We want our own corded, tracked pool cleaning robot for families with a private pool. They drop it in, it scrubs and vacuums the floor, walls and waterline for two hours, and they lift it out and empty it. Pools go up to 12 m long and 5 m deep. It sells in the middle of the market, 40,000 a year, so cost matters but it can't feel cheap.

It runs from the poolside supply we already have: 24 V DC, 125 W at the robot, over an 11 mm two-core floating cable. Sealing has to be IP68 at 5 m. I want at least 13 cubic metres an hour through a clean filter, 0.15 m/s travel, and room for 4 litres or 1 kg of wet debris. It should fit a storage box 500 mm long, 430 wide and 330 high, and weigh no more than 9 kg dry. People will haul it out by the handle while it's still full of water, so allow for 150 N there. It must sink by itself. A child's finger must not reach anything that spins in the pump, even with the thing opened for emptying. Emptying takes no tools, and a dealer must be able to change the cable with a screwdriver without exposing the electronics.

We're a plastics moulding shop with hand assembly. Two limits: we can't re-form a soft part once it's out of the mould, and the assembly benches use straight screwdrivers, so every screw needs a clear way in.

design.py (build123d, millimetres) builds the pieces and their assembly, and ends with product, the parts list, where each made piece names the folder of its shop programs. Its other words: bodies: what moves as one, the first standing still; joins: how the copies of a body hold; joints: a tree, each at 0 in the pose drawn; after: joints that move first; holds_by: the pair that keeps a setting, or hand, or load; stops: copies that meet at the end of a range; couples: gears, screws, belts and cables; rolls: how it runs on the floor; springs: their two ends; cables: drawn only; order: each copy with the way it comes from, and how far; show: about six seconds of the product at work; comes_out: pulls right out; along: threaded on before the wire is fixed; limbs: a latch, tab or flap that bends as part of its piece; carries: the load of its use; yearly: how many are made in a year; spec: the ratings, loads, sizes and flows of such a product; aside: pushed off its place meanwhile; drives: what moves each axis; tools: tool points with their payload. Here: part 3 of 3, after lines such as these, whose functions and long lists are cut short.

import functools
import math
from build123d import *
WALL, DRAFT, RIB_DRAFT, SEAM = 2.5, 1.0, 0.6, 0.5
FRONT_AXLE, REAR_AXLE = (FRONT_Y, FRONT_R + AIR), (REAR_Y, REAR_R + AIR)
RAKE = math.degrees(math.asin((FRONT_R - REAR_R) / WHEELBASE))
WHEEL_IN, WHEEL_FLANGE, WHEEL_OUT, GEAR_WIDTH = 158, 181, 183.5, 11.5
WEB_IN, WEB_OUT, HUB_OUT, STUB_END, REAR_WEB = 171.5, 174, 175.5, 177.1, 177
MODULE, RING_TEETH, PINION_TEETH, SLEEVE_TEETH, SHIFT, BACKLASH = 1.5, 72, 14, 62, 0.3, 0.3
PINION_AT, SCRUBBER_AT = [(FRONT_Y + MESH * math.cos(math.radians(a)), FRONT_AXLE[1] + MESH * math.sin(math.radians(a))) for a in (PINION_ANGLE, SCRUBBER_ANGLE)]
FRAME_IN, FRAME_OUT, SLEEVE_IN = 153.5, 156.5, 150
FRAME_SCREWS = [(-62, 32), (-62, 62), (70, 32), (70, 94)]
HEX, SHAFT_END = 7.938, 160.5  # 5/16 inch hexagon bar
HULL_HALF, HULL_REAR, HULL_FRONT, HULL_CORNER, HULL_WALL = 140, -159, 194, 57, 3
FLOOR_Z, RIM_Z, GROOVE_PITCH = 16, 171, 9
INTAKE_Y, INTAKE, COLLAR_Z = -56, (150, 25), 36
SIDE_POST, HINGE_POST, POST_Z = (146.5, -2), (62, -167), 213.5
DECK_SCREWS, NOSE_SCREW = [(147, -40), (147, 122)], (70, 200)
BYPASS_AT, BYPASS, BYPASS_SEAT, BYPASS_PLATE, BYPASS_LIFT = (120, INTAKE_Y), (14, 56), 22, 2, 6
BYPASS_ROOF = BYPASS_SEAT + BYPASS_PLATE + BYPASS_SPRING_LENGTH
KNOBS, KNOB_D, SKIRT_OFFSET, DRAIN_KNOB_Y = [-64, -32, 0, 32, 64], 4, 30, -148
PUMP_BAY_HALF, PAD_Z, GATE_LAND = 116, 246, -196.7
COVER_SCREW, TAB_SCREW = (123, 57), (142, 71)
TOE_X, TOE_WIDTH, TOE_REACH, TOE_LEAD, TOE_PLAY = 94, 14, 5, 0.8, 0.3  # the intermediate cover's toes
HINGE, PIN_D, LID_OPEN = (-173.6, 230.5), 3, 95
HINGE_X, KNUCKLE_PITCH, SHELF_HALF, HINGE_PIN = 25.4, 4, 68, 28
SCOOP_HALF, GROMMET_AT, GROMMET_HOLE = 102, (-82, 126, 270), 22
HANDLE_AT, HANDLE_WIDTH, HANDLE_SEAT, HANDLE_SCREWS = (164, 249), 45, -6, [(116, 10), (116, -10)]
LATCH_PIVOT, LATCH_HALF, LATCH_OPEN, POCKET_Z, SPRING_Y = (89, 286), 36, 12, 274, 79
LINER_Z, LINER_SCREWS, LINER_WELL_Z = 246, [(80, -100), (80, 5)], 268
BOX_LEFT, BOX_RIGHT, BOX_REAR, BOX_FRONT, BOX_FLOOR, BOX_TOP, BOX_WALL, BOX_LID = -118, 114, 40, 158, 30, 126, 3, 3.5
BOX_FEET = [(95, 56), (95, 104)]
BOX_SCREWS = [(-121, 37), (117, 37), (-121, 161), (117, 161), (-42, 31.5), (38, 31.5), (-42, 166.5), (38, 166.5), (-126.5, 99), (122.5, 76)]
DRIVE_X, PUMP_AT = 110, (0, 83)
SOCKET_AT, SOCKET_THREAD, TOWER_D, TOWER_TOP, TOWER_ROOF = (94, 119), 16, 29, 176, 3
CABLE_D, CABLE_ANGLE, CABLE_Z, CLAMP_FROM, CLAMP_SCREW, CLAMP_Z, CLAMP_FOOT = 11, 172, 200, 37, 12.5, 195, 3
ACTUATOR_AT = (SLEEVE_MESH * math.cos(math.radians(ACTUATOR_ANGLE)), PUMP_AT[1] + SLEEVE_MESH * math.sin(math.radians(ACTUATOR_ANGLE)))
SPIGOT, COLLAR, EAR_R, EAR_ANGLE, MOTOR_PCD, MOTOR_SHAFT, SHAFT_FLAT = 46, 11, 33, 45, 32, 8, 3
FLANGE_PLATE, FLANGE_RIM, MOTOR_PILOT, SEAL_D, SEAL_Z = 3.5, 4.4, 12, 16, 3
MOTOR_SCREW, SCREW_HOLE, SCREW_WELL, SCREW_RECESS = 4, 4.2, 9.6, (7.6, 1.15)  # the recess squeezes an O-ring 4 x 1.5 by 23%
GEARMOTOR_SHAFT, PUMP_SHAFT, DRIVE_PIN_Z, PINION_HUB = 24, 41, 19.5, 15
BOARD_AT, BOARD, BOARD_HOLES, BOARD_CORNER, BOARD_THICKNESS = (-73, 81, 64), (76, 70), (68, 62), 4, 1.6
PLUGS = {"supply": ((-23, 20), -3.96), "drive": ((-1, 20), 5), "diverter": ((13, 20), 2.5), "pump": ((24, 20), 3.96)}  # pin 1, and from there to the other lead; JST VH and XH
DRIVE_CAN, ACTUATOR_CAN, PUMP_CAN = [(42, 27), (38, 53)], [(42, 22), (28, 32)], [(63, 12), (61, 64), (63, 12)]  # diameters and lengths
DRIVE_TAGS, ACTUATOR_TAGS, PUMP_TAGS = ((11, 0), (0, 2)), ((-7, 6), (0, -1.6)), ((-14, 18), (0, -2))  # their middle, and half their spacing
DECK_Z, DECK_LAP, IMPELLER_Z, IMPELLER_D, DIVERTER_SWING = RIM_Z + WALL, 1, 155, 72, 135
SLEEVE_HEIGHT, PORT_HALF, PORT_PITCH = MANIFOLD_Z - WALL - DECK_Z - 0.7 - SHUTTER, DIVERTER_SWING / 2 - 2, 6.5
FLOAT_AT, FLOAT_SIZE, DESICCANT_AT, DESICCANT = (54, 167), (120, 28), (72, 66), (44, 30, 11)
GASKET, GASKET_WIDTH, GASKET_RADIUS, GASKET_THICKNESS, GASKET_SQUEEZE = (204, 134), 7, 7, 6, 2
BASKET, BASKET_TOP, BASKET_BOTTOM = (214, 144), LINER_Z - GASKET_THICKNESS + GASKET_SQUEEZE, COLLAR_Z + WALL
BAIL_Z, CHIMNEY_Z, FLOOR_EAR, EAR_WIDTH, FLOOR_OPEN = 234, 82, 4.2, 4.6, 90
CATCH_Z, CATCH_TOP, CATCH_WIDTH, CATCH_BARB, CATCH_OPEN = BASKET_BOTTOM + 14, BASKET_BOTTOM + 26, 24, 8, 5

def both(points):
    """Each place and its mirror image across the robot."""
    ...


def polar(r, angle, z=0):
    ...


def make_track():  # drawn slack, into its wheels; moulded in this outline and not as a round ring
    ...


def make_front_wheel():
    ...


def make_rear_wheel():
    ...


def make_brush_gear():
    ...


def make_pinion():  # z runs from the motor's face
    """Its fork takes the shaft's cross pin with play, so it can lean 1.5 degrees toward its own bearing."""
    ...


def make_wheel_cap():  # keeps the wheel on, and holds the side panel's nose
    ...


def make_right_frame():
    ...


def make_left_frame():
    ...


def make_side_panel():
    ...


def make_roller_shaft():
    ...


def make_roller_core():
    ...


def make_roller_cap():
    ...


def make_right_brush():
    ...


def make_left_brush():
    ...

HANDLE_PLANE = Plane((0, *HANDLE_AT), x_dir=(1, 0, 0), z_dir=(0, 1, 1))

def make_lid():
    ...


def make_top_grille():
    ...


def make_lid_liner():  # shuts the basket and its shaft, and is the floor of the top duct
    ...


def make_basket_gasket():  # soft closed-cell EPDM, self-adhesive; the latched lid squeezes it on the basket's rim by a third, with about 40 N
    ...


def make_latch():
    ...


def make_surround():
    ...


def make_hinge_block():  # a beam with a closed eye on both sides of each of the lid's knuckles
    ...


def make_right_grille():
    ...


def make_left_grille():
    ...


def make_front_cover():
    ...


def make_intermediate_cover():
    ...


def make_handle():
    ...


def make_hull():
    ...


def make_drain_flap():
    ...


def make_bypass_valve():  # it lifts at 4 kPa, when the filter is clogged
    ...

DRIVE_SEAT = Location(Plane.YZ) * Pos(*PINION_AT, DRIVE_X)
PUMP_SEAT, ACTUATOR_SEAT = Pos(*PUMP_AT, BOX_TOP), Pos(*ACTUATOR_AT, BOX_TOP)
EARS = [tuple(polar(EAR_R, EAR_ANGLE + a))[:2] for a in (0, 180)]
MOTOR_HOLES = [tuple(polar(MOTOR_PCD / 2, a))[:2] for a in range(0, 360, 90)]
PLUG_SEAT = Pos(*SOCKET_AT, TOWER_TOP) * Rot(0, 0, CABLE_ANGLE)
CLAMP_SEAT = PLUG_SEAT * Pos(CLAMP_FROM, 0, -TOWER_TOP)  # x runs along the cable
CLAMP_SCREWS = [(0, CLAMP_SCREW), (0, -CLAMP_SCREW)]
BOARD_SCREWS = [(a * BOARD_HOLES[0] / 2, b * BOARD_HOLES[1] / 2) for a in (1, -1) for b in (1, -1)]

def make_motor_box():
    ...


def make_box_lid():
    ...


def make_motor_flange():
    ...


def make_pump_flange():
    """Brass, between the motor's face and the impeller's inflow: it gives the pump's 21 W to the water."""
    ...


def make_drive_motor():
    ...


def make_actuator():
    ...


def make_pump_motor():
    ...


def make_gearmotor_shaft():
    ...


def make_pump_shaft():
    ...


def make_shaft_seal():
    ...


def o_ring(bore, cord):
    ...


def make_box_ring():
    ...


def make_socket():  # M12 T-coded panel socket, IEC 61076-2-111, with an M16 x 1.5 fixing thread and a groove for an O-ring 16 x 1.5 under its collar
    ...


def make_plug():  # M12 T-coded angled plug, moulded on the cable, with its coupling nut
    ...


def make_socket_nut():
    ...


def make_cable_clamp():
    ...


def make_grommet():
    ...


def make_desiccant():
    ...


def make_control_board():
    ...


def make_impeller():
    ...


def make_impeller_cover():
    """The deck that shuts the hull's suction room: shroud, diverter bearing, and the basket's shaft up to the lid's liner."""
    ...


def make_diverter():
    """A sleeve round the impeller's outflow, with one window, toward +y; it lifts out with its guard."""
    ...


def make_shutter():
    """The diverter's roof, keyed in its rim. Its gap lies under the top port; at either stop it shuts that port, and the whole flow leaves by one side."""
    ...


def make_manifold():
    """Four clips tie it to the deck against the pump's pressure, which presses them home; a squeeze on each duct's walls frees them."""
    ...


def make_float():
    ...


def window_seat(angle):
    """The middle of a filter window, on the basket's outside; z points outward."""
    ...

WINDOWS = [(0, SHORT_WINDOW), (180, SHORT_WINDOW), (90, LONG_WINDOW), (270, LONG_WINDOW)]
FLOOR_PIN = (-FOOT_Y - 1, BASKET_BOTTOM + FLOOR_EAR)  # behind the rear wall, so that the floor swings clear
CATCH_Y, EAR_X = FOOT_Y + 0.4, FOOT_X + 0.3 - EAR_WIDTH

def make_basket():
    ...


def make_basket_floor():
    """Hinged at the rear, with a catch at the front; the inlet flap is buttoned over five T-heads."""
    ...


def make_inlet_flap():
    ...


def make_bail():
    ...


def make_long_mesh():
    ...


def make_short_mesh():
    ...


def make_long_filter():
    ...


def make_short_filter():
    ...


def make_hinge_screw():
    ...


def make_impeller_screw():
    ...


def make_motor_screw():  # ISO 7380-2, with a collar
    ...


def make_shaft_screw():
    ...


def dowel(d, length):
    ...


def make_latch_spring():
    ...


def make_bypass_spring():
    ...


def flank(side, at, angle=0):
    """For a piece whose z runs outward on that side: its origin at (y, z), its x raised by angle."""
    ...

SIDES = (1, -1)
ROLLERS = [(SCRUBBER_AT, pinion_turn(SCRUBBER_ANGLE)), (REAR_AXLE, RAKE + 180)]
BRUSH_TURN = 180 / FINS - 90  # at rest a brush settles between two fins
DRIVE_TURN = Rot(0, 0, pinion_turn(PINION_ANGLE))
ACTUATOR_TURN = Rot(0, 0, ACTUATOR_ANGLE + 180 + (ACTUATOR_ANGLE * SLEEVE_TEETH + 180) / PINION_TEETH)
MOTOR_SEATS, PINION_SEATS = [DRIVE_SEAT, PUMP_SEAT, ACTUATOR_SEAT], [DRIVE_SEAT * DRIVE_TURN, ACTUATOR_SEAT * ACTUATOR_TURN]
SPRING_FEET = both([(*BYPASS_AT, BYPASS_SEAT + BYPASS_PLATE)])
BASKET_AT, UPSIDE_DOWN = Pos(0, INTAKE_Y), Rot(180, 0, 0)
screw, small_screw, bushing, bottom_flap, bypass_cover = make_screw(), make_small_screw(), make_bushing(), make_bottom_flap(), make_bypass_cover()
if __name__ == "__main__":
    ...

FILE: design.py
    track, front_wheel, rear_wheel, wheel_cap, side_panel = make_track(), make_front_wheel(), make_rear_wheel(), make_wheel_cap(), make_side_panel()
    roller_shaft, roller_core, roller_cap, right_brush, left_brush = make_roller_shaft(), make_roller_core(), make_roller_cap(), make_right_brush(), make_left_brush()
    pinion, brush_gear, shaft_screw, motor_screw, gearmotor_shaft = make_pinion(), make_brush_gear(), make_shaft_screw(), make_motor_screw(), make_gearmotor_shaft()
    motor_flange, shaft_seal, flange_ring, screw_ring = make_motor_flange(), make_shaft_seal(), o_ring(SPIGOT, 3), o_ring(MOTOR_SCREW, 1.5)
    hinge_screw, hinge_pin, bail_pin, drive_pin = make_hinge_screw(), dowel(PIN_D, HINGE_PIN), dowel(4, 10), dowel(PIN_D, 14)
    bypass_valve, bypass_spring = make_bypass_valve(), make_bypass_spring()
    long_filter, short_filter, long_mesh, short_mesh, floor_pin = make_long_filter(), make_short_filter(), make_long_mesh(), make_short_mesh(), dowel(4, 8)
    assembly = Compound(children=[
        Location() * make_hull(),  # Hull-1
        Location() * make_surround(),  # Surround-1
        Location() * make_front_cover(),  # Front cover-1
        Location() * make_intermediate_cover(),  # Intermediate cover-1
        Location(HANDLE_PLANE) * make_handle(),  # Handle-1
        Location() * make_right_grille(),  # Right grille-1
        Location() * make_left_grille(),  # Left grille-1
        Location() * make_lid(),  # Lid-1
        Location() * make_lid_liner(),  # Lid liner-1
        Pos(0, INTAKE_Y, LINER_Z - GASKET_THICKNESS) * make_basket_gasket(),  # Basket gasket-1
        Location() * make_top_grille(),  # Top grille-1
        Location() * make_latch(),  # Latch-1
        Pos(0, SPRING_Y, 264) * make_latch_spring(),  # Latch spring-1
        flank(1, LATCH_PIVOT) * Pos(0, 0, -LATCH_HALF) * dowel(PIN_D, 2 * LATCH_HALF),  # Latch pin-1
        Location() * make_hinge_block(),  # Hinge block-1
        *[flank(side, HINGE) * Pos(0, 0, HINGE_X - HINGE_PIN / 2) * hinge_pin for side in SIDES],  # Hinge pin
        Pos(*GROMMET_AT) * make_grommet(),  # Grommet-1
        *[Pos(0, INTAKE_Y + side * SKIRT_OFFSET) * Rot(0, 0, 90 - side * 90) * bottom_flap for side in SIDES],  # Bottom flap
        Location() * make_drain_flap(),  # Drain flap-1
        *[Pos(*at) * bypass_cover for at in both([BYPASS_AT])],  # Bypass cover
        *[Pos(*at) * bypass_valve for at in both([BYPASS_AT])],  # Bypass valve
        *[Pos(*at) * bypass_spring for at in SPRING_FEET],  # Bypass spring
        Location(Plane.YZ) * make_right_frame(),  # Right frame-1
        Location(Plane.YZ) * make_left_frame(),  # Left frame-1
        *[flank(side, FRONT_AXLE, RAKE) * track for side in SIDES],  # Track
        *[flank(side, FRONT_AXLE, RAKE) * front_wheel for side in SIDES],  # Front wheel
        *[flank(side, REAR_AXLE, RAKE + 180) * rear_wheel for side in SIDES],  # Rear wheel
        *[flank(side, FRONT_AXLE, RAKE) * side_panel for side in SIDES],  # Side panel
        *[flank(side, FRONT_AXLE) * Pos(0, 0, STUB_END) * wheel_cap for side in SIDES],  # Wheel cap
        *[flank(side, FRONT_AXLE, RAKE) * seat * bushing for side in SIDES for seat in (Pos(0, 0, WHEEL_IN + 0.1) * UPSIDE_DOWN, Pos(0, 0, HUB_OUT))],  # Bushing
        *[flank(side, at) * Pos(0, 0, FRAME_OUT) * bushing for side, at in ((1, SCRUBBER_AT), (1, REAR_AXLE), (1, PINION_AT), (-1, SCRUBBER_AT), (-1, REAR_AXLE))],  # Bushing
        *[flank(side, *ROLLERS[0]) * brush_gear for side in SIDES],  # Brush gear
        *[flank(1, *roller) * roller_shaft for roller in ROLLERS],  # Roller shaft
        *[flank(1, *roller) * roller_core for roller in ROLLERS],  # Roller core
        *[flank(side, *roller) * roller_cap for roller in ROLLERS for side in SIDES],  # Roller cap
        *[flank(1, at, BRUSH_TURN) * Pos(0, 0, 0.2) * right_brush for at, _ in ROLLERS],  # Right brush
        *[flank(-1, at, BRUSH_TURN) * Pos(0, 0, 0.2) * left_brush for at, _ in ROLLERS],  # Left brush
        *[flank(side, at) * Pos(0, 0, SHAFT_END + web) * shaft_screw for at, web in ((SCRUBBER_AT, 2), (REAR_AXLE, WALL)) for side in SIDES],  # Shaft screw
        Location() * make_motor_box(),  # Motor box-1
        Location() * make_box_lid(),  # Box lid-1
        Pos(0, 0, BOX_TOP - 1.15) * make_box_ring(),  # Box O-ring-1
        *[seat * motor_flange for seat in (DRIVE_SEAT, ACTUATOR_SEAT)],  # Motor flange
        PUMP_SEAT * make_pump_flange(),  # Pump flange-1
        *[seat * Pos(0, 0, COLLAR - 2.5) * flange_ring for seat in MOTOR_SEATS],  # Flange O-ring
        *[seat * Pos(0, 0, SEAL_Z) * shaft_seal for seat in MOTOR_SEATS],  # Shaft seal
        DRIVE_SEAT * make_drive_motor(),  # Drive motor-1
        DRIVE_SEAT * DRIVE_TURN * gearmotor_shaft,  # Drive motor shaft-1
        DRIVE_SEAT * DRIVE_TURN * pinion,  # Pinion-1
        PUMP_SEAT * make_pump_motor(),  # Pump motor-1
        PUMP_SEAT * make_pump_shaft(),  # Pump motor shaft-1
        ACTUATOR_SEAT * make_actuator(),  # Actuator-1
        ACTUATOR_SEAT * ACTUATOR_TURN * gearmotor_shaft,  # Actuator shaft-1
        ACTUATOR_SEAT * ACTUATOR_TURN * pinion,  # Pinion-2
        *[seat * Pos(-7, 0, DRIVE_PIN_Z) * Rot(0, 90, 0) * drive_pin for seat in PINION_SEATS],  # Drive pin
        *[seat * Pos(*at, FLANGE_PLATE - SCREW_RECESS[1] / 2) * screw_ring for seat in MOTOR_SEATS for at in MOTOR_HOLES],  # Screw O-ring
        *[seat * Pos(*at, FLANGE_PLATE) * motor_screw for seat in MOTOR_SEATS for at in MOTOR_HOLES],  # Motor screw
        Pos(*PUMP_AT, BOX_TOP + PUMP_SHAFT + 3) * make_impeller_screw(),  # Impeller screw-1
        *[seat * Pos(*at, COLLAR + WALL) * small_screw for seat in MOTOR_SEATS for at in EARS],  # Small screw
        *[Pos(*BOARD_AT) * Pos(*at, BOARD_THICKNESS) * small_screw for at in BOARD_SCREWS],  # Small screw
        Pos(*BOARD_AT) * make_control_board(),  # Control board-1
        Pos(*DESICCANT_AT, BOX_FLOOR + BOX_WALL) * make_desiccant(),  # Desiccant-1
        PLUG_SEAT * make_socket(),  # Socket-1
        PLUG_SEAT * Pos(0, 0, SCREW_RECESS[1] / 2) * o_ring(SOCKET_THREAD, 1.5),  # Socket O-ring-1
        Pos(*SOCKET_AT, TOWER_TOP - TOWER_ROOF) * make_socket_nut(),  # Socket nut-1
        PLUG_SEAT * make_plug(),  # Plug-1
        CLAMP_SEAT * make_cable_clamp(),  # Cable clamp-1
        *[CLAMP_SEAT * Pos(*at, CLAMP_Z + CLAMP_FOOT) * hinge_screw for at in CLAMP_SCREWS],  # Clamp screw
        Pos(*PUMP_AT, IMPELLER_Z) * make_impeller(),  # Impeller-1
        Location() * make_impeller_cover(),  # Impeller cover-1
        Pos(*PUMP_AT, DECK_Z + 0.3) * make_diverter(),  # Diverter-1
        Pos(*PUMP_AT, DECK_Z + 0.3 + SLEEVE_HEIGHT) * make_shutter(),  # Shutter-1
        Location() * make_manifold(),  # Manifold-1
        Location() * make_float(),  # Float-1
        BASKET_AT * make_basket(),  # Basket-1
        BASKET_AT * make_basket_floor(),  # Basket floor-1
        BASKET_AT * make_inlet_flap(),  # Inlet flap-1
        BASKET_AT * Pos(0, 0, BAIL_Z) * make_bail(),  # Bail-1
        *[BASKET_AT * Pos(0, side * (BASKET[1] / 2 - WALL), BAIL_Z) * Rot(-side * 90, 0, 0) * bail_pin for side in SIDES],  # Bail pin
        *[BASKET_AT * flank(side, FLOOR_PIN) * Pos(0, 0, EAR_X) * floor_pin for side in SIDES],  # Floor pin
        *[BASKET_AT * window_seat(angle) * short_filter for angle, _ in WINDOWS[:2]],  # Short filter
        *[BASKET_AT * window_seat(angle) * short_mesh for angle, _ in WINDOWS[:2]],  # Short mesh
        *[BASKET_AT * window_seat(angle) * long_filter for angle, _ in WINDOWS[2:]],  # Long filter
        *[BASKET_AT * window_seat(angle) * long_mesh for angle, _ in WINDOWS[2:]],  # Long mesh
        *[Pos(*at, BOX_TOP + BOX_LID) * screw for at in BOX_SCREWS],  # Box screw
        *[Pos(*at, FLOOR_Z) * UPSIDE_DOWN * screw for at in both(BOX_FEET)],  # Foot screw
        *[flank(side, at) * Pos(0, 0, FRAME_OUT) * screw for side in SIDES for at in FRAME_SCREWS],  # Frame screw
        *[flank(side, FRONT_AXLE) * Pos(0, 0, STUB_END + WALL) * screw for side in SIDES],  # Wheel screw
        *[Pos(*at, DECK_Z) * screw for at in both(DECK_SCREWS)],  # Deck screw
        *[Pos(*at, FLOOR_Z) * UPSIDE_DOWN * screw for at in both([BYPASS_AT])],  # Bypass screw
        *[Pos(*at, POST_Z + WALL) * screw for at in both([SIDE_POST])],  # Surround screw
        *[Pos(*at, POST_Z - WALL) * UPSIDE_DOWN * hinge_screw for at in both([HINGE_POST])],  # Hinge screw
        *[Pos(*at, PAD_Z + WALL) * screw for at in both([TAB_SCREW, COVER_SCREW])],  # Cover screw

        *[Pos(*at, RIM_Z - HULL_WALL) * UPSIDE_DOWN * screw for at in both([NOSE_SCREW])],  # Nose screw
        *[Location(HANDLE_PLANE) * Pos(*at, HANDLE_SEAT - WALL) * UPSIDE_DOWN * screw for at in both(HANDLE_SCREWS)],  # Handle screw
        *[Pos(*at, LINER_WELL_Z) * UPSIDE_DOWN * screw for at in both(LINER_SCREWS)],  # Liner screw
    ])


def copies(name, first, last=None):
    """Copies 1 to first of a piece, or first to last."""
    return [f"{name}-{k}" for k in (range(first, last + 1) if last else range(1, first + 1))]


def put(what, way, travel):
    return {"put": what if isinstance(what, list) else [what], "from": way, "travel": travel}


def hinge(name, on, at, axis, **more):
    return {"name": name, "type": "hinge", "on": on, "moves": name, "at": list(at), "axis": axis, **more}


def leads(d, *points):
    """A red and a black core side by side, inside the motor box; each point is (middle, from there to the red core, way)."""
    return [{"d": d, "finish": colour + " plastic", "through": [["frame", [round(v, 2) for v in Vector(at) + Vector(apart) * side], list(way)] for at, apart, way in points]}
            for colour, side in (("red", 1), ("black", -1))]


def plug(name, height=0):
    (x, y), pitch = PLUGS[name]
    return Vector(BOARD_AT) + (x + pitch / 2, y, BOARD_THICKNESS + height), (-pitch / 2, 0, 0), UP


def tags(seat, can, places, way):
    middle = Vector(*places[0], -sum(length for _, length in can) - 2.5)
    return (seat * Pos(middle)).position, (seat * Pos(middle + Vector(places[1]))).position - (seat * Pos(middle)).position, way


UP, DOWN, RIGHT, LEFT, AHEAD, BEHIND = [0, 0, 1], [0, 0, -1], [1, 0, 0], [-1, 0, 0], [0, 1, 0], [0, -1, 0]
WHITE, LIME, GREY, DARK, BLACK = "#f6f6f6 plastic", "#cbe630 plastic", "#676d73 plastic", "#45484c plastic", "#202224 plastic"
MADE = {"Hull": ("PP", DARK), "Surround": ("ASA", GREY), "Front cover": ("ASA", WHITE), "Intermediate cover": ("ASA", WHITE), "Handle": ("ASA", LIME),
        "Right grille": ("ASA", LIME), "Left grille": ("ASA", LIME), "Top grille": ("ASA", LIME), "Lid": ("ASA", WHITE), "Lid liner": ("ABS", WHITE),
        "Hinge block": ("PP-GF30", DARK), "Latch": ("ASA", LIME), "Latch spring": ("stainless steel 304", "stainless steel"), "Bottom flap": ("rubber EPDM", "black rubber"),
        "Drain flap": ("rubber EPDM", "black rubber"), "Bypass cover": ("PP", DARK), "Right frame": ("PP-GF30", DARK), "Left frame": ("PP-GF30", DARK),
        "Track": ("TPU", "#b4b4b4 plastic"), "Front wheel": ("acetal (POM)", GREY), "Rear wheel": ("acetal (POM)", GREY), "Side panel": ("ASA", GREY),
        "Wheel cap": ("PP-GF30", DARK), "Bushing": ("HDPE", WHITE), "Brush gear": ("PA6-GF30", WHITE), "Pinion": ("PA6-GF30", WHITE),
        "Roller shaft": ("stainless steel 316", "stainless steel"), "Roller core": ("PVC", GREY), "Roller cap": ("PP", "#80858a plastic"),
        "Right brush": ("TPE", "#8c8c8c plastic"), "Left brush": ("TPE", "#8c8c8c plastic"), "Motor box": ("PP-GF30", BLACK), "Box lid": ("PP-GF30", BLACK),
        "Motor flange": ("PP-GF30", BLACK), "Control board": ("FR4", "green"), "Impeller": ("PA6-GF30", BLACK), "Impeller cover": ("PP", BLACK),
        "Diverter": ("acetal (POM)", WHITE), "Manifold": ("PP", BLACK), "Float": ("foam", "#e8e4d0 plastic"), "Basket": ("PP", "#dcdcdc plastic"),
        "Basket floor": ("PP", "#dcdcdc plastic"), "Inlet flap": ("rubber EPDM", "black rubber"), "Bail": ("PP-GF30", "#dcdcdc plastic"),
        "Pump flange": ("brass CW617N", "brass"), "Cable clamp": ("PP-GF30", BLACK), "Shutter": ("acetal (POM)", WHITE), "Bypass valve": ("acetal (POM)", WHITE),
        "Bypass spring": ("stainless steel 304", "stainless steel"), "Basket gasket": ("foam", "black rubber"),
        "Short filter": ("PP", BLACK), "Long filter": ("PP", BLACK), "Short mesh": ("fabric", "#e4e8ea plastic"), "Long mesh": ("fabric", "#e4e8ea plastic")}
MOTOR_THREADS = [{"male": False, "d": MOTOR_SCREW, "pitch": 0.7, "from": [*at, 0], "to": [*at, -8]} for at in MOTOR_HOLES]
GEARMOTOR = "brushed gear motor 42 mm, planetary, 24 V 25 W, 40:1, 130 rpm"
PUMP = "brushed pump motor 63 mm, 24 V 90 W, 2800 rpm, ball bearings, with thermal cut-out 105 C"
ACTUATOR = "brushed gear motor 42 mm, planetary, 24 V 5 W, 190:1, 30 rpm"
STAINLESS = {"finish": "stainless steel", "material": "stainless steel 316"}
OPENED, BASKET_LIFT = {"latch": LATCH_OPEN, "lid": LID_OPEN}, 230
FLANGES, BYPASSES = ["Motor flange-1", "Pump flange-1", "Motor flange-2"], ["right bypass", "left bypass"]
RUBBER = {"finish": "black rubber", "material": "rubber EPDM"}

product = {
    "name": "Robotic pool cleaner",
    "yearly": 40000,
    "pieces": {
        **{name: {"folder": name.lower().replace(" ", "_"), "material": material, "finish": finish} for name, (material, finish) in MADE.items()},
        "Roller shaft": {"folder": "roller_shaft", **STAINLESS, "threads": [{"male": False, "d": 4, "pitch": 0.7, "from": [0, 0, s * SHAFT_END], "to": [0, 0, s * (SHAFT_END - 11)]} for s in SIDES]},
        **{name + " screw": {"bought": "TAPPING 4.2x13", **STAINLESS} for name in ("Box", "Foot", "Bypass", "Frame", "Wheel", "Deck", "Surround", "Cover", "Nose", "Handle", "Liner")},
        **{name + " screw": {"bought": "TAPPING 4.2x16", **STAINLESS} for name in ("Hinge", "Clamp")},
        "Small screw": {"bought": "TAPPING 2.9x9.5", **STAINLESS},
        "Motor screw": {"bought": "button head screw with collar, ISO 7380-2, M4 x 10", **STAINLESS, "threads": [{"male": True, "d": MOTOR_SCREW, "pitch": 0.7, "from": [0, 0, 0], "to": [0, 0, -10]}]},
        "Impeller screw": {"bought": "ISO7045 M3x8", **STAINLESS},
        "Drive pin": {"bought": "ISO2338 3x14", **STAINLESS},
        "Shaft screw": {"bought": "ISO7045 M4x10", **STAINLESS},
        "Latch pin": {"bought": "knurled hinge pin 3 x 72", **STAINLESS},
        "Hinge pin": {"bought": "knurled hinge pin 3 x 28", **STAINLESS},
        "Bail pin": {"bought": "half-knurled pin 4 x 10", **STAINLESS},
        "Floor pin": {"bought": "half-knurled pin 4 x 8", **STAINLESS},
        "Flange O-ring": {"bought": "ORING 46x3", **RUBBER},
        "Screw O-ring": {"bought": "ORING 4x1.5", **RUBBER},
        "Socket O-ring": {"bought": "ORING 16x1.5", **RUBBER},
        "Box O-ring": {"bought": "O-ring 215 x 3, EPDM", "grams": 6, **RUBBER},
        "Shaft seal": {"bought": "radial shaft seal 8 x 16 x 5, twin lip, FKM", "grams": 2, "finish": "black rubber", "material": "rubber FKM"},
        "Grommet": {"bought": "slit rubber grommet for a 22 mm hole and 11 mm cable", "grams": 2, **RUBBER},
        "Socket": {"bought": "panel socket M12 T-coded, 63 V 12 A, IP68, potted", "grams": 16, **STAINLESS,
                   "threads": [{"male": True, "d": SOCKET_THREAD, "pitch": 1.5, "from": [0, 0, 0], "to": [0, 0, -10]}, {"male": True, "d": 12, "pitch": 1, "from": [0, 0, 4], "to": [0, 0, 14]}]},
        "Socket nut": {"bought": "locknut M16 x 1.5", "grams": 4, **STAINLESS, "threads": [{"male": False, "d": SOCKET_THREAD, "pitch": 1.5, "from": [0, 0, 0], "to": [0, 0, -4]}]},
        "Plug": {"bought": "angled plug M12 T-coded, 63 V 12 A, IP68, with a round elbow 15 across, moulded on 21 m of floating cable", "grams": 14, "finish": BLACK, "material": "TPU",
                 "threads": [{"male": False, "d": 12, "pitch": 1, "from": [0, 0, 5], "to": [0, 0, 14]}]},
        "Desiccant": {"bought": "silica gel pouch 10 g", "grams": 11, "finish": "#c9a66b paint", "material": "fabric"},
        "Drive motor": {"bought": GEARMOTOR, "grams": 470, "finish": "zinc steel", "threads": MOTOR_THREADS},
        "Drive motor shaft": {"bought": GEARMOTOR, "grams": 15, **STAINLESS},
        "Pump motor": {"bought": PUMP, "grams": 1050, "finish": "zinc steel", "threads": MOTOR_THREADS},
        "Pump motor shaft": {"bought": PUMP, "grams": 21, **STAINLESS, "threads": [{"male": False, "d": 3, "pitch": 0.5, "from": [0, 0, PUMP_SHAFT], "to": [0, 0, PUMP_SHAFT - 8]}]},
        "Actuator": {"bought": ACTUATOR, "grams": 220, "finish": "zinc steel", "threads": MOTOR_THREADS},
        "Actuator shaft": {"bought": ACTUATOR, "grams": 15, **STAINLESS},
    },
    "bodies": {
        "frame": ["Hull-1"],
        "drive": ["Drive motor shaft-1", "Drive pin-1", "Pinion-1"],
        "right wheel": ["Front wheel-1", *copies("Bushing", 2)],
        "left wheel": ["Front wheel-2", *copies("Bushing", 3, 4)],
        "scrubber": ["Roller shaft-1", "Roller core-1", "Right brush-1", "Left brush-1", *copies("Roller cap", 2), *copies("Brush gear", 2), *copies("Shaft screw", 2)],
        "rear roller": ["Roller shaft-2", "Roller core-2", "Right brush-2", "Left brush-2", *copies("Roller cap", 3, 4), *copies("Rear wheel", 2), *copies("Shaft screw", 3, 4)],
        "impeller": ["Pump motor shaft-1", "Impeller-1", "Impeller screw-1"],
        "diverter": ["Diverter-1", "Shutter-1"],
        "diverter pinion": ["Actuator shaft-1", "Drive pin-2", "Pinion-2"],
        "right bypass": ["Bypass valve-1"],
        "left bypass": ["Bypass valve-2"],
        "lid": ["Lid-1", "Lid liner-1", "Basket gasket-1", "Top grille-1", "Latch pin-1", "Latch spring-1", *copies("Liner screw", 4)],
        "latch": ["Latch-1"],
        "basket": ["Basket-1", *(copy for name in ("Bail pin", "Floor pin", "Short filter", "Long filter", "Short mesh", "Long mesh") for copy in copies(name, 2))],
        "basket floor": ["Basket floor-1", "Inlet flap-1"],
        "bail": ["Bail-1"],
    },
    "joins": [
        *[[bush, host, "press"] for bush, host in zip(copies("Bushing", 9), ["Front wheel-1"] * 2 + ["Front wheel-2"] * 2 + ["Right frame-1"] * 3 + ["Left frame-1"] * 2)],  # key and flange hold a loose one
        ["Side panel-1", "Right frame-1", "snap"], ["Side panel-2", "Left frame-1", "snap"], *[[f"Side panel-{k}", f"Wheel cap-{k}", "snap"] for k in (1, 2)],
        *[[f"{hand} brush-{k}", f"Roller core-{k}", "press"] for hand in ("Right", "Left") for k in (1, 2)],
        *[[seal, flange, "press"] for seal, flange in zip(copies("Shaft seal", 3), FLANGES)],
        ["Drive pin-1", "Drive motor shaft-1", "press"], ["Drive pin-2", "Actuator shaft-1", "press"], ["Basket gasket-1", "Lid liner-1", "glue"],
        *[[flap, "Hull-1", "snap"] for flap in ("Bottom flap-1", "Bottom flap-2", "Drain flap-1")],
        ["Right grille-1", "Surround-1", "snap"], ["Left grille-1", "Surround-1", "snap"], ["Grommet-1", "Intermediate cover-1", "snap"], ["Manifold-1", "Impeller cover-1", "snap"],
        *[[pin, "Hinge block-1", "press"] for pin in copies("Hinge pin", 2)], ["Latch pin-1", "Lid liner-1", "press"], ["Desiccant-1", "Motor box-1", "press"],
        *[[f"{name}-{k}", "Basket-1", how] for name, how in (("Bail pin", "press"), ("Floor pin", "press"), ("Short filter", "snap"), ("Long filter", "snap")) for k in (1, 2)],
        *[[f"{size} filter-{k}", f"{size} mesh-{k}", "overmould"] for size in ("Short", "Long") for k in (1, 2)],
        ["Inlet flap-1", "Basket floor-1", "snap"],  # the rubber is buttoned over the T-heads
    ],
    "joints": [
        hinge("drive", "frame", (WHEEL_IN, *PINION_AT), LEFT),
        hinge("right wheel", "frame", (WEB_IN, *FRONT_AXLE), LEFT),
        hinge("left wheel", "frame", (-WEB_IN, *FRONT_AXLE), LEFT),
        hinge("scrubber", "frame", (0, *SCRUBBER_AT), LEFT),
        hinge("rear roller", "frame", (0, *REAR_AXLE), LEFT),
        hinge("impeller", "frame", (*PUMP_AT, IMPELLER_Z), UP),
        hinge("diverter", "frame", (*PUMP_AT, DECK_Z), UP, range=[-DIVERTER_SWING, DIVERTER_SWING]),
        hinge("diverter pinion", "frame", (*ACTUATOR_AT, DECK_Z), UP),
        *[{"name": name, "type": "slide", "on": "frame", "moves": name, "at": list(at), "axis": UP, "range": [0, BYPASS_LIFT], "holds_by": "load"} for name, at in zip(BYPASSES, SPRING_FEET)],
        hinge("lid", "frame", (0, *HINGE), RIGHT, range=[0, LID_OPEN], after={"latch": LATCH_OPEN}, holds_by="hand"),
        hinge("latch", "lid", (0, *LATCH_PIVOT), RIGHT, range=[0, LATCH_OPEN]),
        {"name": "basket", "type": "slide", "on": "frame", "moves": "basket", "at": [0, INTAKE_Y, COLLAR_Z], "axis": UP, "range": [0, BASKET_LIFT], "comes_out": True, "holds_by": "hand", "after": OPENED},
        hinge("bail", "basket", (0, INTAKE_Y, BAIL_Z), BEHIND, range=[0, 180], after=OPENED, holds_by="hand"),
        hinge("basket floor", "basket", (0, INTAKE_Y + FLOOR_PIN[0], FLOOR_PIN[1]), LEFT, range=[0, FLOOR_OPEN], after={**OPENED, "basket": BASKET_LIFT, "floor catch": CATCH_OPEN},
              holds_by=["Basket floor-1", "Basket-1"]),  # the catch's barb lies in the basket's slot
    ],
    "limbs": [{"name": "floor catch", "of": "Basket floor-1", "box": [[-CATCH_WIDTH / 2 - 1, CATCH_Y - 1.2, BASKET_BOTTOM + 0.1], [CATCH_WIDTH / 2 + 1, CATCH_Y + 7, CATCH_TOP + 1]],
               "at": [0, INTAKE_Y + CATCH_Y + 0.8, BASKET_BOTTOM], "axis": LEFT, "range": [0, CATCH_OPEN]}],
    "stops": [
        {"joint": "lid", "at": 0, "between": ["Lid-1", "Surround-1"]}, {"joint": "lid", "at": LID_OPEN, "between": ["Lid-1", "Surround-1"]},
        {"joint": "latch", "at": 0, "between": ["Latch-1", "Lid liner-1"]}, {"joint": "latch", "at": LATCH_OPEN, "between": ["Latch-1", "Lid liner-1"]},
        {"joint": "basket", "at": 0, "between": ["Basket floor-1", "Hull-1"]},
        *[{"joint": name, "at": at, "between": [f"Bypass valve-{k}", stop]} for k, name in enumerate(BYPASSES, 1) for at, stop in ((0, "Hull-1"), (BYPASS_LIFT, f"Bypass cover-{k}"))],
        {"joint": "bail", "at": 0, "between": ["Bail-1", "Basket-1"]}, {"joint": "bail", "at": 180, "between": ["Bail-1", "Basket-1"]},
        *[{"joint": "basket floor", "at": at, "between": ["Basket floor-1", "Basket-1"]} for at in (0, FLOOR_OPEN)],
        *[{"joint": "diverter", "at": side * DIVERTER_SWING, "between": ["Diverter-1", "Impeller cover-1"]} for side in SIDES],
    ],
    "couples": [
        {"follows": "right wheel", "drive": "drive", "ratio": PINION_TEETH / RING_TEETH, "between": ["Front wheel-1", "Pinion-1"]},
        {"follows": "scrubber", "drive": "right wheel", "ratio": RING_TEETH / PINION_TEETH, "between": ["Brush gear-1", "Front wheel-1"]},
        {"follows": "left wheel", "drive": "scrubber", "ratio": PINION_TEETH / RING_TEETH, "between": ["Front wheel-2", "Brush gear-2"]},
        {"follows": "rear roller", "drive": "right wheel", "between": ["Rear wheel-1", "Front wheel-1"], "belt": "Track-1"},
        {"follows": "rear roller", "drive": "left wheel", "between": ["Rear wheel-2", "Front wheel-2"], "belt": "Track-2"},
        {"follows": "diverter pinion", "drive": "diverter", "ratio": -SLEEVE_TEETH / PINION_TEETH, "between": ["Pinion-2", "Diverter-1"]},
    ],
    "rolls": {"along": AHEAD, "wheels": [["rear roller", "Right brush-2", "Left brush-2"]], "driven_by": "rear roller"},
    "springs": [{"copy": "Latch spring-1", "from": ["lid", [0, SPRING_Y, 264]], "to": ["latch", [0, SPRING_Y, 280]]},
                *[{"copy": spring, "from": [name, list(at)], "to": ["frame", [*at[:2], BYPASS_ROOF]]} for spring, name, at in zip(copies("Bypass spring", 2), BYPASSES, SPRING_FEET)]],
    "drives": [
        {"joint": "drive", "by": ["Drive motor-1", "Drive motor shaft-1"], "rated": 1.2, "peak": 1.5, "speed": 780},
        {"joint": "impeller", "by": ["Pump motor-1", "Pump motor shaft-1"], "rated": 0.22, "peak": 0.35, "speed": 16800},
        {"joint": "diverter", "by": ["Actuator-1", "Actuator shaft-1"], "rated": 1.5, "peak": 3.5, "speed": 40},
    ],
    "tools": [{"on": "Basket-1", "at": [0, INTAKE_Y, CHIMNEY_Z], "payload_kg": 1}],  # the debris
    # One rail: 24 V, 5.2 A from the poolside supply (7.5 A, with the switch, timer and overload trip), by the blue two-core cable, plug and socket to J1 and a 7 A fuse against shorts.
    # 3.3 V, 30 mA from the board's regulator feeds the controller and U5, the gyro and tilt sensor by which turns and walls are measured.
    # Drive motor: H-bridge U2, limited to 1.2 A (1.3 N m), or to 0.6 A with a side jet, at J2; its shunt tells the controller of a wall or a jam.
    # Pump motor: MOSFET Q1 and shunt, about 3.7 A, or 4.3 A with a side jet, at J3; the motor's own cut-out opens if it stalls with Q1 on.
    # Actuator: H-bridge U3, limited to 0.25 A, at J4; its shunt tells of the diverter's stop, from which the way to the middle is timed.
    # There are no brakes, encoders or stop button: the supply's switch cuts all drives.
    # The clamp on the box lid's posts takes the cable's pull. J1 to J4 all differ, and the lid's leads are long enough to plug in with the lid 120 above the box.
    "cables": [
        {"d": CABLE_D, "finish": "#22aef5 plastic", "through": [["frame", [round(v, 2) for v in at], [round(v, 3) for v in way]] for at, way in (
            *[((CLAMP_SEAT * Pos(x, 0, CABLE_Z)).position, polar(1, CABLE_ANGLE)) for x in (13 - CLAMP_FROM, 7)], ((26, 135.5, CABLE_Z), (-1, 0.45, 0)), ((-8, 143, CABLE_Z + 1), (-1, 0, 0.06)),
            ((-52, 135, 211), (-1, -0.3, 0.55)), ((*GROMMET_AT[:2], GROMMET_AT[2] - 10), UP), ((*GROMMET_AT[:2], GROMMET_AT[2] + 4), UP),
            ((-127, 117, 322), (-1, -0.4, 0)), ((-163, 92, 293), (-0.3, -0.45, -1)), ((-176, 68, 242), (-0.15, -0.4, -1)), ((-184, 43, 186), (-0.15, -0.5, -1)),
            ((-193, 5, 141), (-0.1, -1, -0.7)), ((-193, -38, 125), (0.12, -1, -0.22)), ((-178, -96, 116), (0.38, -1, -0.13)), ((-149, -153, 110), (0.75, -1, -0.14)),
            ((-110, -183, 102), (1, -0.3, -0.16)), ((-49, -175, 95), (1, 0.25, -0.05)))]},
        *leads(2.4, plug("supply"), plug("supply", 25), ((-102, 87, 104), (2, 0, 0), BEHIND), ((-103, 74, 92), (2, 0, 0), DOWN), ((-103, 63, 84), (2, 0, 0), BEHIND), ((-104, 52, 100), (2, 0, 0), UP),
               ((-104, 70, 117), (2, 0, 0), AHEAD), ((-104, 125, 117), (2, 0, 0), AHEAD), ((-82, 149, 117), (0, -1.5, 0), RIGHT), ((-10, 149, 117), (0, -1.5, 0), RIGHT),
               ((78, 119, 117), (0, -1.5, 0), RIGHT), ((*SOCKET_AT, BOX_TOP + 8), (0, -2, 0), UP), ((*SOCKET_AT, TOWER_TOP - 13.5), (0, -2, 0), UP)),
        *leads(2, plug("drive"), plug("drive", 18), ((-71, 115, 96), (-1.5, 0, 0), AHEAD), ((-50, 145, 94), (0, 1.3, 0), RIGHT), ((-5, 134, 92), (0, 0.6, 1.4), (1, -0.4, 0)),
               tags(DRIVE_SEAT, DRIVE_CAN, DRIVE_TAGS, RIGHT)),
        *leads(2, plug("pump"), plug("pump", 24), ((-48, 88, 102), (-1.5, 0, 0), BEHIND), ((-62, 60, 106), (0, 1.5, 0), LEFT), ((-80, 80, 110), (1.5, 0, 0), AHEAD), ((-80, 108, 110), (1.5, 0, 0), AHEAD),
               ((-80, 122, 94), (1.5, 0, 0), DOWN), ((-80, 122, 78), (1.2, -0.8, 0), DOWN), ((-66, 121, 63), (0, -1.3, 0), RIGHT), ((-38, 120, 63), (0, -1.3, 0), RIGHT), ((-27, 115, 50), (0, -1.3, 0), (0.1, -0.4, -1)),
               ((-24, 108, 38), (0, -1.5, 0), (0.7, -0.6, -0.6)), tags(PUMP_SEAT, PUMP_CAN, PUMP_TAGS, (1, -0.6, 0))),
        *leads(1.4, plug("diverter"), plug("diverter", 18), ((-60, 90, 93), (-1, 0, 0), BEHIND), ((-75, 66, 96), (0, 1, 0), LEFT), ((-90, 82, 100), (1, 0, 0), AHEAD), ((-90, 116, 102), (1, 0, 0), AHEAD),
               ((-90, 131, 86), (0.7, -0.7, 0), DOWN), ((-74, 130, 62), (0, -1, 0), RIGHT), ((-55, 129, 62), (0, -1.4, 0), RIGHT), tags(ACTUATOR_SEAT, ACTUATOR_CAN, ACTUATOR_TAGS, UP)),
    ],
    # The running gear goes on last, so that a straight driver reaches the nose's and the hinge's screws from below
    "order": [
        {"put": ["Hull-1"]},
        put([*copies("Bottom flap", 2), "Drain flap-1"], DOWN, 40),
        put(copies("Bypass valve", 2), UP, 170), put(copies("Bypass spring", 2), UP, 170),
        put(copies("Bypass cover", 2), UP, 170), put(copies("Bypass screw", 2), DOWN, 20),
        *[{"group": f"flange {k}", "steps": [{"put": [flange]}, put([f"Shaft seal-{k}", *copies("Screw O-ring", 4 * k - 3, 4 * k)], way, 20), put(f"Flange O-ring-{k}", back, 15)]}
          for k, flange, way, back in zip((1, 2, 3), FLANGES, (RIGHT, UP, UP), (LEFT, DOWN, DOWN))],
        {"group": "drive unit", "steps": [{"put": ["Drive motor-1", "Drive motor shaft-1"]}, put("@flange 1", RIGHT, 30), put(copies("Motor screw", 4), RIGHT, 25),
                                          put("Drive pin-1", list(Plane(PINION_SEATS[0]).x_dir), 14)]},
        {"group": "pump unit", "steps": [
            {"put": ["Box lid-1"]}, put("@flange 2", UP, 20), put("@flange 3", UP, 20), put(copies("Small screw", 3, 6), UP, 15),
            put(["Actuator-1", "Actuator shaft-1"], DOWN, 35), put(copies("Motor screw", 9, 12), UP, 40), put("Drive pin-2", list(Plane(PINION_SEATS[1]).x_dir), 14),
            put(["Pump motor-1", "Pump motor shaft-1"], DOWN, 50), put(copies("Motor screw", 5, 8), UP, 40), put("Socket nut-1", DOWN, 55),
            put("Socket O-ring-1", UP, 10), put("Socket-1", UP, 20)]},
        {"group": "motor unit", "steps": [
            {"put": ["Motor box-1"]}, put(["Control board-1", "Desiccant-1"], UP, 100), put(copies("Small screw", 7, 10), UP, 100), put("@drive unit", RIGHT, 105),
            put(copies("Small screw", 2), RIGHT, 20), put("Box O-ring-1", UP, 10), put("@pump unit", UP, 100), put(copies("Box screw", 10), UP, 30)]},
        put("@motor unit", UP, 200), put(copies("Foot screw", 4), DOWN, 20),
        put("Impeller cover-1", UP, 85), put(copies("Deck screw", 4), UP, 90), put("Float-1", UP, 80),
        put("Surround-1", UP, 140), put(copies("Surround screw", 2), UP, 50), put("Right grille-1", RIGHT, 75), put("Left grille-1", LEFT, 75),
        {"group": "nose", "steps": [{"put": ["Front cover-1"]}, put("Handle-1", [0, 1, 1], 40), put(copies("Handle screw", 4), [0, -1, -1], 110)]},
        put("@nose", UP, 160), put(copies("Cover screw", 2), UP, 60), put(copies("Nose screw", 2), DOWN, 80),
        put("Impeller-1", UP, 150), put("Impeller screw-1", UP, 140), put("Pinion-2", UP, 170), put("Diverter-1", UP, 130), put("Shutter-1", UP, 80), put("Manifold-1", UP, 130),
        put("Plug-1", UP, 120), {"put": ["Cable clamp-1"], "path": [[0, 0, 36], [0, -10, 0], [0, 0, 70]]}, put(copies("Clamp screw", 2), UP, 100),
        {"group": "top cover", "steps": [{"put": ["Intermediate cover-1"]}, put("Grommet-1", UP, 30)]},
        {"put": ["@top cover"], "path": [[0, -TOE_REACH - 0.5, 0], [0, 0, 80]]}, put(copies("Cover screw", 3, 4), UP, 60),
        {"group": "basket floor", "steps": [{"put": ["Basket floor-1"]}, put("Inlet flap-1", UP, 10)]},
        # A filter's frame is not put on its mesh, but moulded over it
        *[{"group": f"{size} filter {k}", "steps": [{"put": [f"{size} mesh-{k}"]}, put(f"{size} filter-{k}", UP, 160)]} for size in ("Short", "Long") for k in (1, 2)],
        {"group": "basket", "steps": [
            {"put": ["Basket-1"]},
            *[{"put": [f"@{name}"], "path": [[8 * v for v in inward], [0, 0, 200]]} for name, inward in (("Short filter 1", LEFT), ("Short filter 2", RIGHT), ("Long filter 1", BEHIND), ("Long filter 2", AHEAD))],
            put("@basket floor", DOWN, 55), put("Floor pin-1", RIGHT, 15), put("Floor pin-2", LEFT, 15), put("Bail-1", UP, 25), put("Bail pin-1", AHEAD, 15), put("Bail pin-2", BEHIND, 15)]},
        put("@basket", UP, 270),
        {"group": "liner", "steps": [{"put": ["Lid liner-1"]}, put("Basket gasket-1", DOWN, 15), put("Latch spring-1", UP, 35), put("Latch-1", AHEAD, 35), put("Latch pin-1", RIGHT, 80)]},
        {"group": "lid", "steps": [{"put": ["Lid-1"]}, put("Top grille-1", DOWN, 75), put("@liner", DOWN, 80), put(copies("Liner screw", 4), DOWN, 65),
                                   put("Hinge block-1", DOWN, 30), put("Hinge pin-1", RIGHT, 130), put("Hinge pin-2", LEFT, 130)]},
        {**put("@lid", UP, 90), "aside": {"Latch-1": [0, 2.6, 0]}},  # the latch swings open on its pin as its ramp meets the cover
        put(copies("Hinge screw", 2), DOWN, 70),
        *[{"group": f"roller {k}", "steps": [
            {"put": [f"Roller core-{k}"]}, put(f"Right brush-{k}", RIGHT, 150), put(f"Left brush-{k}", LEFT, 150), put(f"Roller shaft-{k}", RIGHT, 310),
            put(f"Roller cap-{2 * k - 1}", RIGHT, 20), put(f"Roller cap-{2 * k}", LEFT, 20)]} for k in (1, 2)],
        {"group": "right frame", "steps": [{"put": ["Right frame-1"]}, put(copies("Bushing", 5, 7), RIGHT, 30)]},
        {"group": "left frame", "steps": [{"put": ["Left frame-1"]}, put(copies("Bushing", 8, 9), LEFT, 30)]},
        put("@right frame", RIGHT, 40), put(copies("Frame screw", 4), RIGHT, 35), put("Pinion-1", RIGHT, 60),
        put("@roller 1", LEFT, 330), put("@roller 2", LEFT, 330), put("@left frame", LEFT, 40), put(copies("Frame screw", 5, 8), LEFT, 35),
        *[step for k, out, inward in ((1, RIGHT, LEFT), (2, LEFT, RIGHT)) for step in (
            put(f"Brush gear-{k}", out, 35), put(f"Shaft screw-{k}", out, 35),
            {"group": f"wheel {k}", "steps": [{"put": [f"Front wheel-{k}"]}, put(f"Bushing-{2 * k - 1}", inward, 12), put(f"Bushing-{2 * k}", out, 22)]},
            {"group": f"track {k}", "steps": [{"put": [f"Track-{k}"]}, put(f"@wheel {k}", out, 35), put(f"Rear wheel-{k}", out, 40)]},
            put(f"@track {k}", out, 40), put(f"Wheel cap-{k}", out, 15), put([f"Wheel screw-{k}", f"Shaft screw-{k + 2}"], out, 35), put(f"Side panel-{k}", out, 40))],
    ],
    "show": [
        {"move": {"drive": 1750, "impeller": 2160, "diverter": DIVERTER_SWING}, "seconds": 2.25, "steady": True},
        {"move": {"drive": 0, "impeller": 4320, "diverter": 0}, "seconds": 2.25, "steady": True},
        {"move": {"latch": LATCH_OPEN}, "seconds": 0.3}, {"move": {"lid": LID_OPEN}, "seconds": 0.7},
        {"move": {"bail": 90}, "seconds": 0.3}, {"move": {"basket": 150}, "seconds": 0.7},
    ],
    "carries": [{"on": ["Basket floor-1"], "newtons": 10}],
    "spec": {"size": [384, 445, 300], "grams": 7500, "volts": 24, "watts": 125, "ip": 68,
             "loads": [{"on": "Handle-1", "newtons": 150, "way": [0, 1, 1]}]},  # lifted out full of water
}
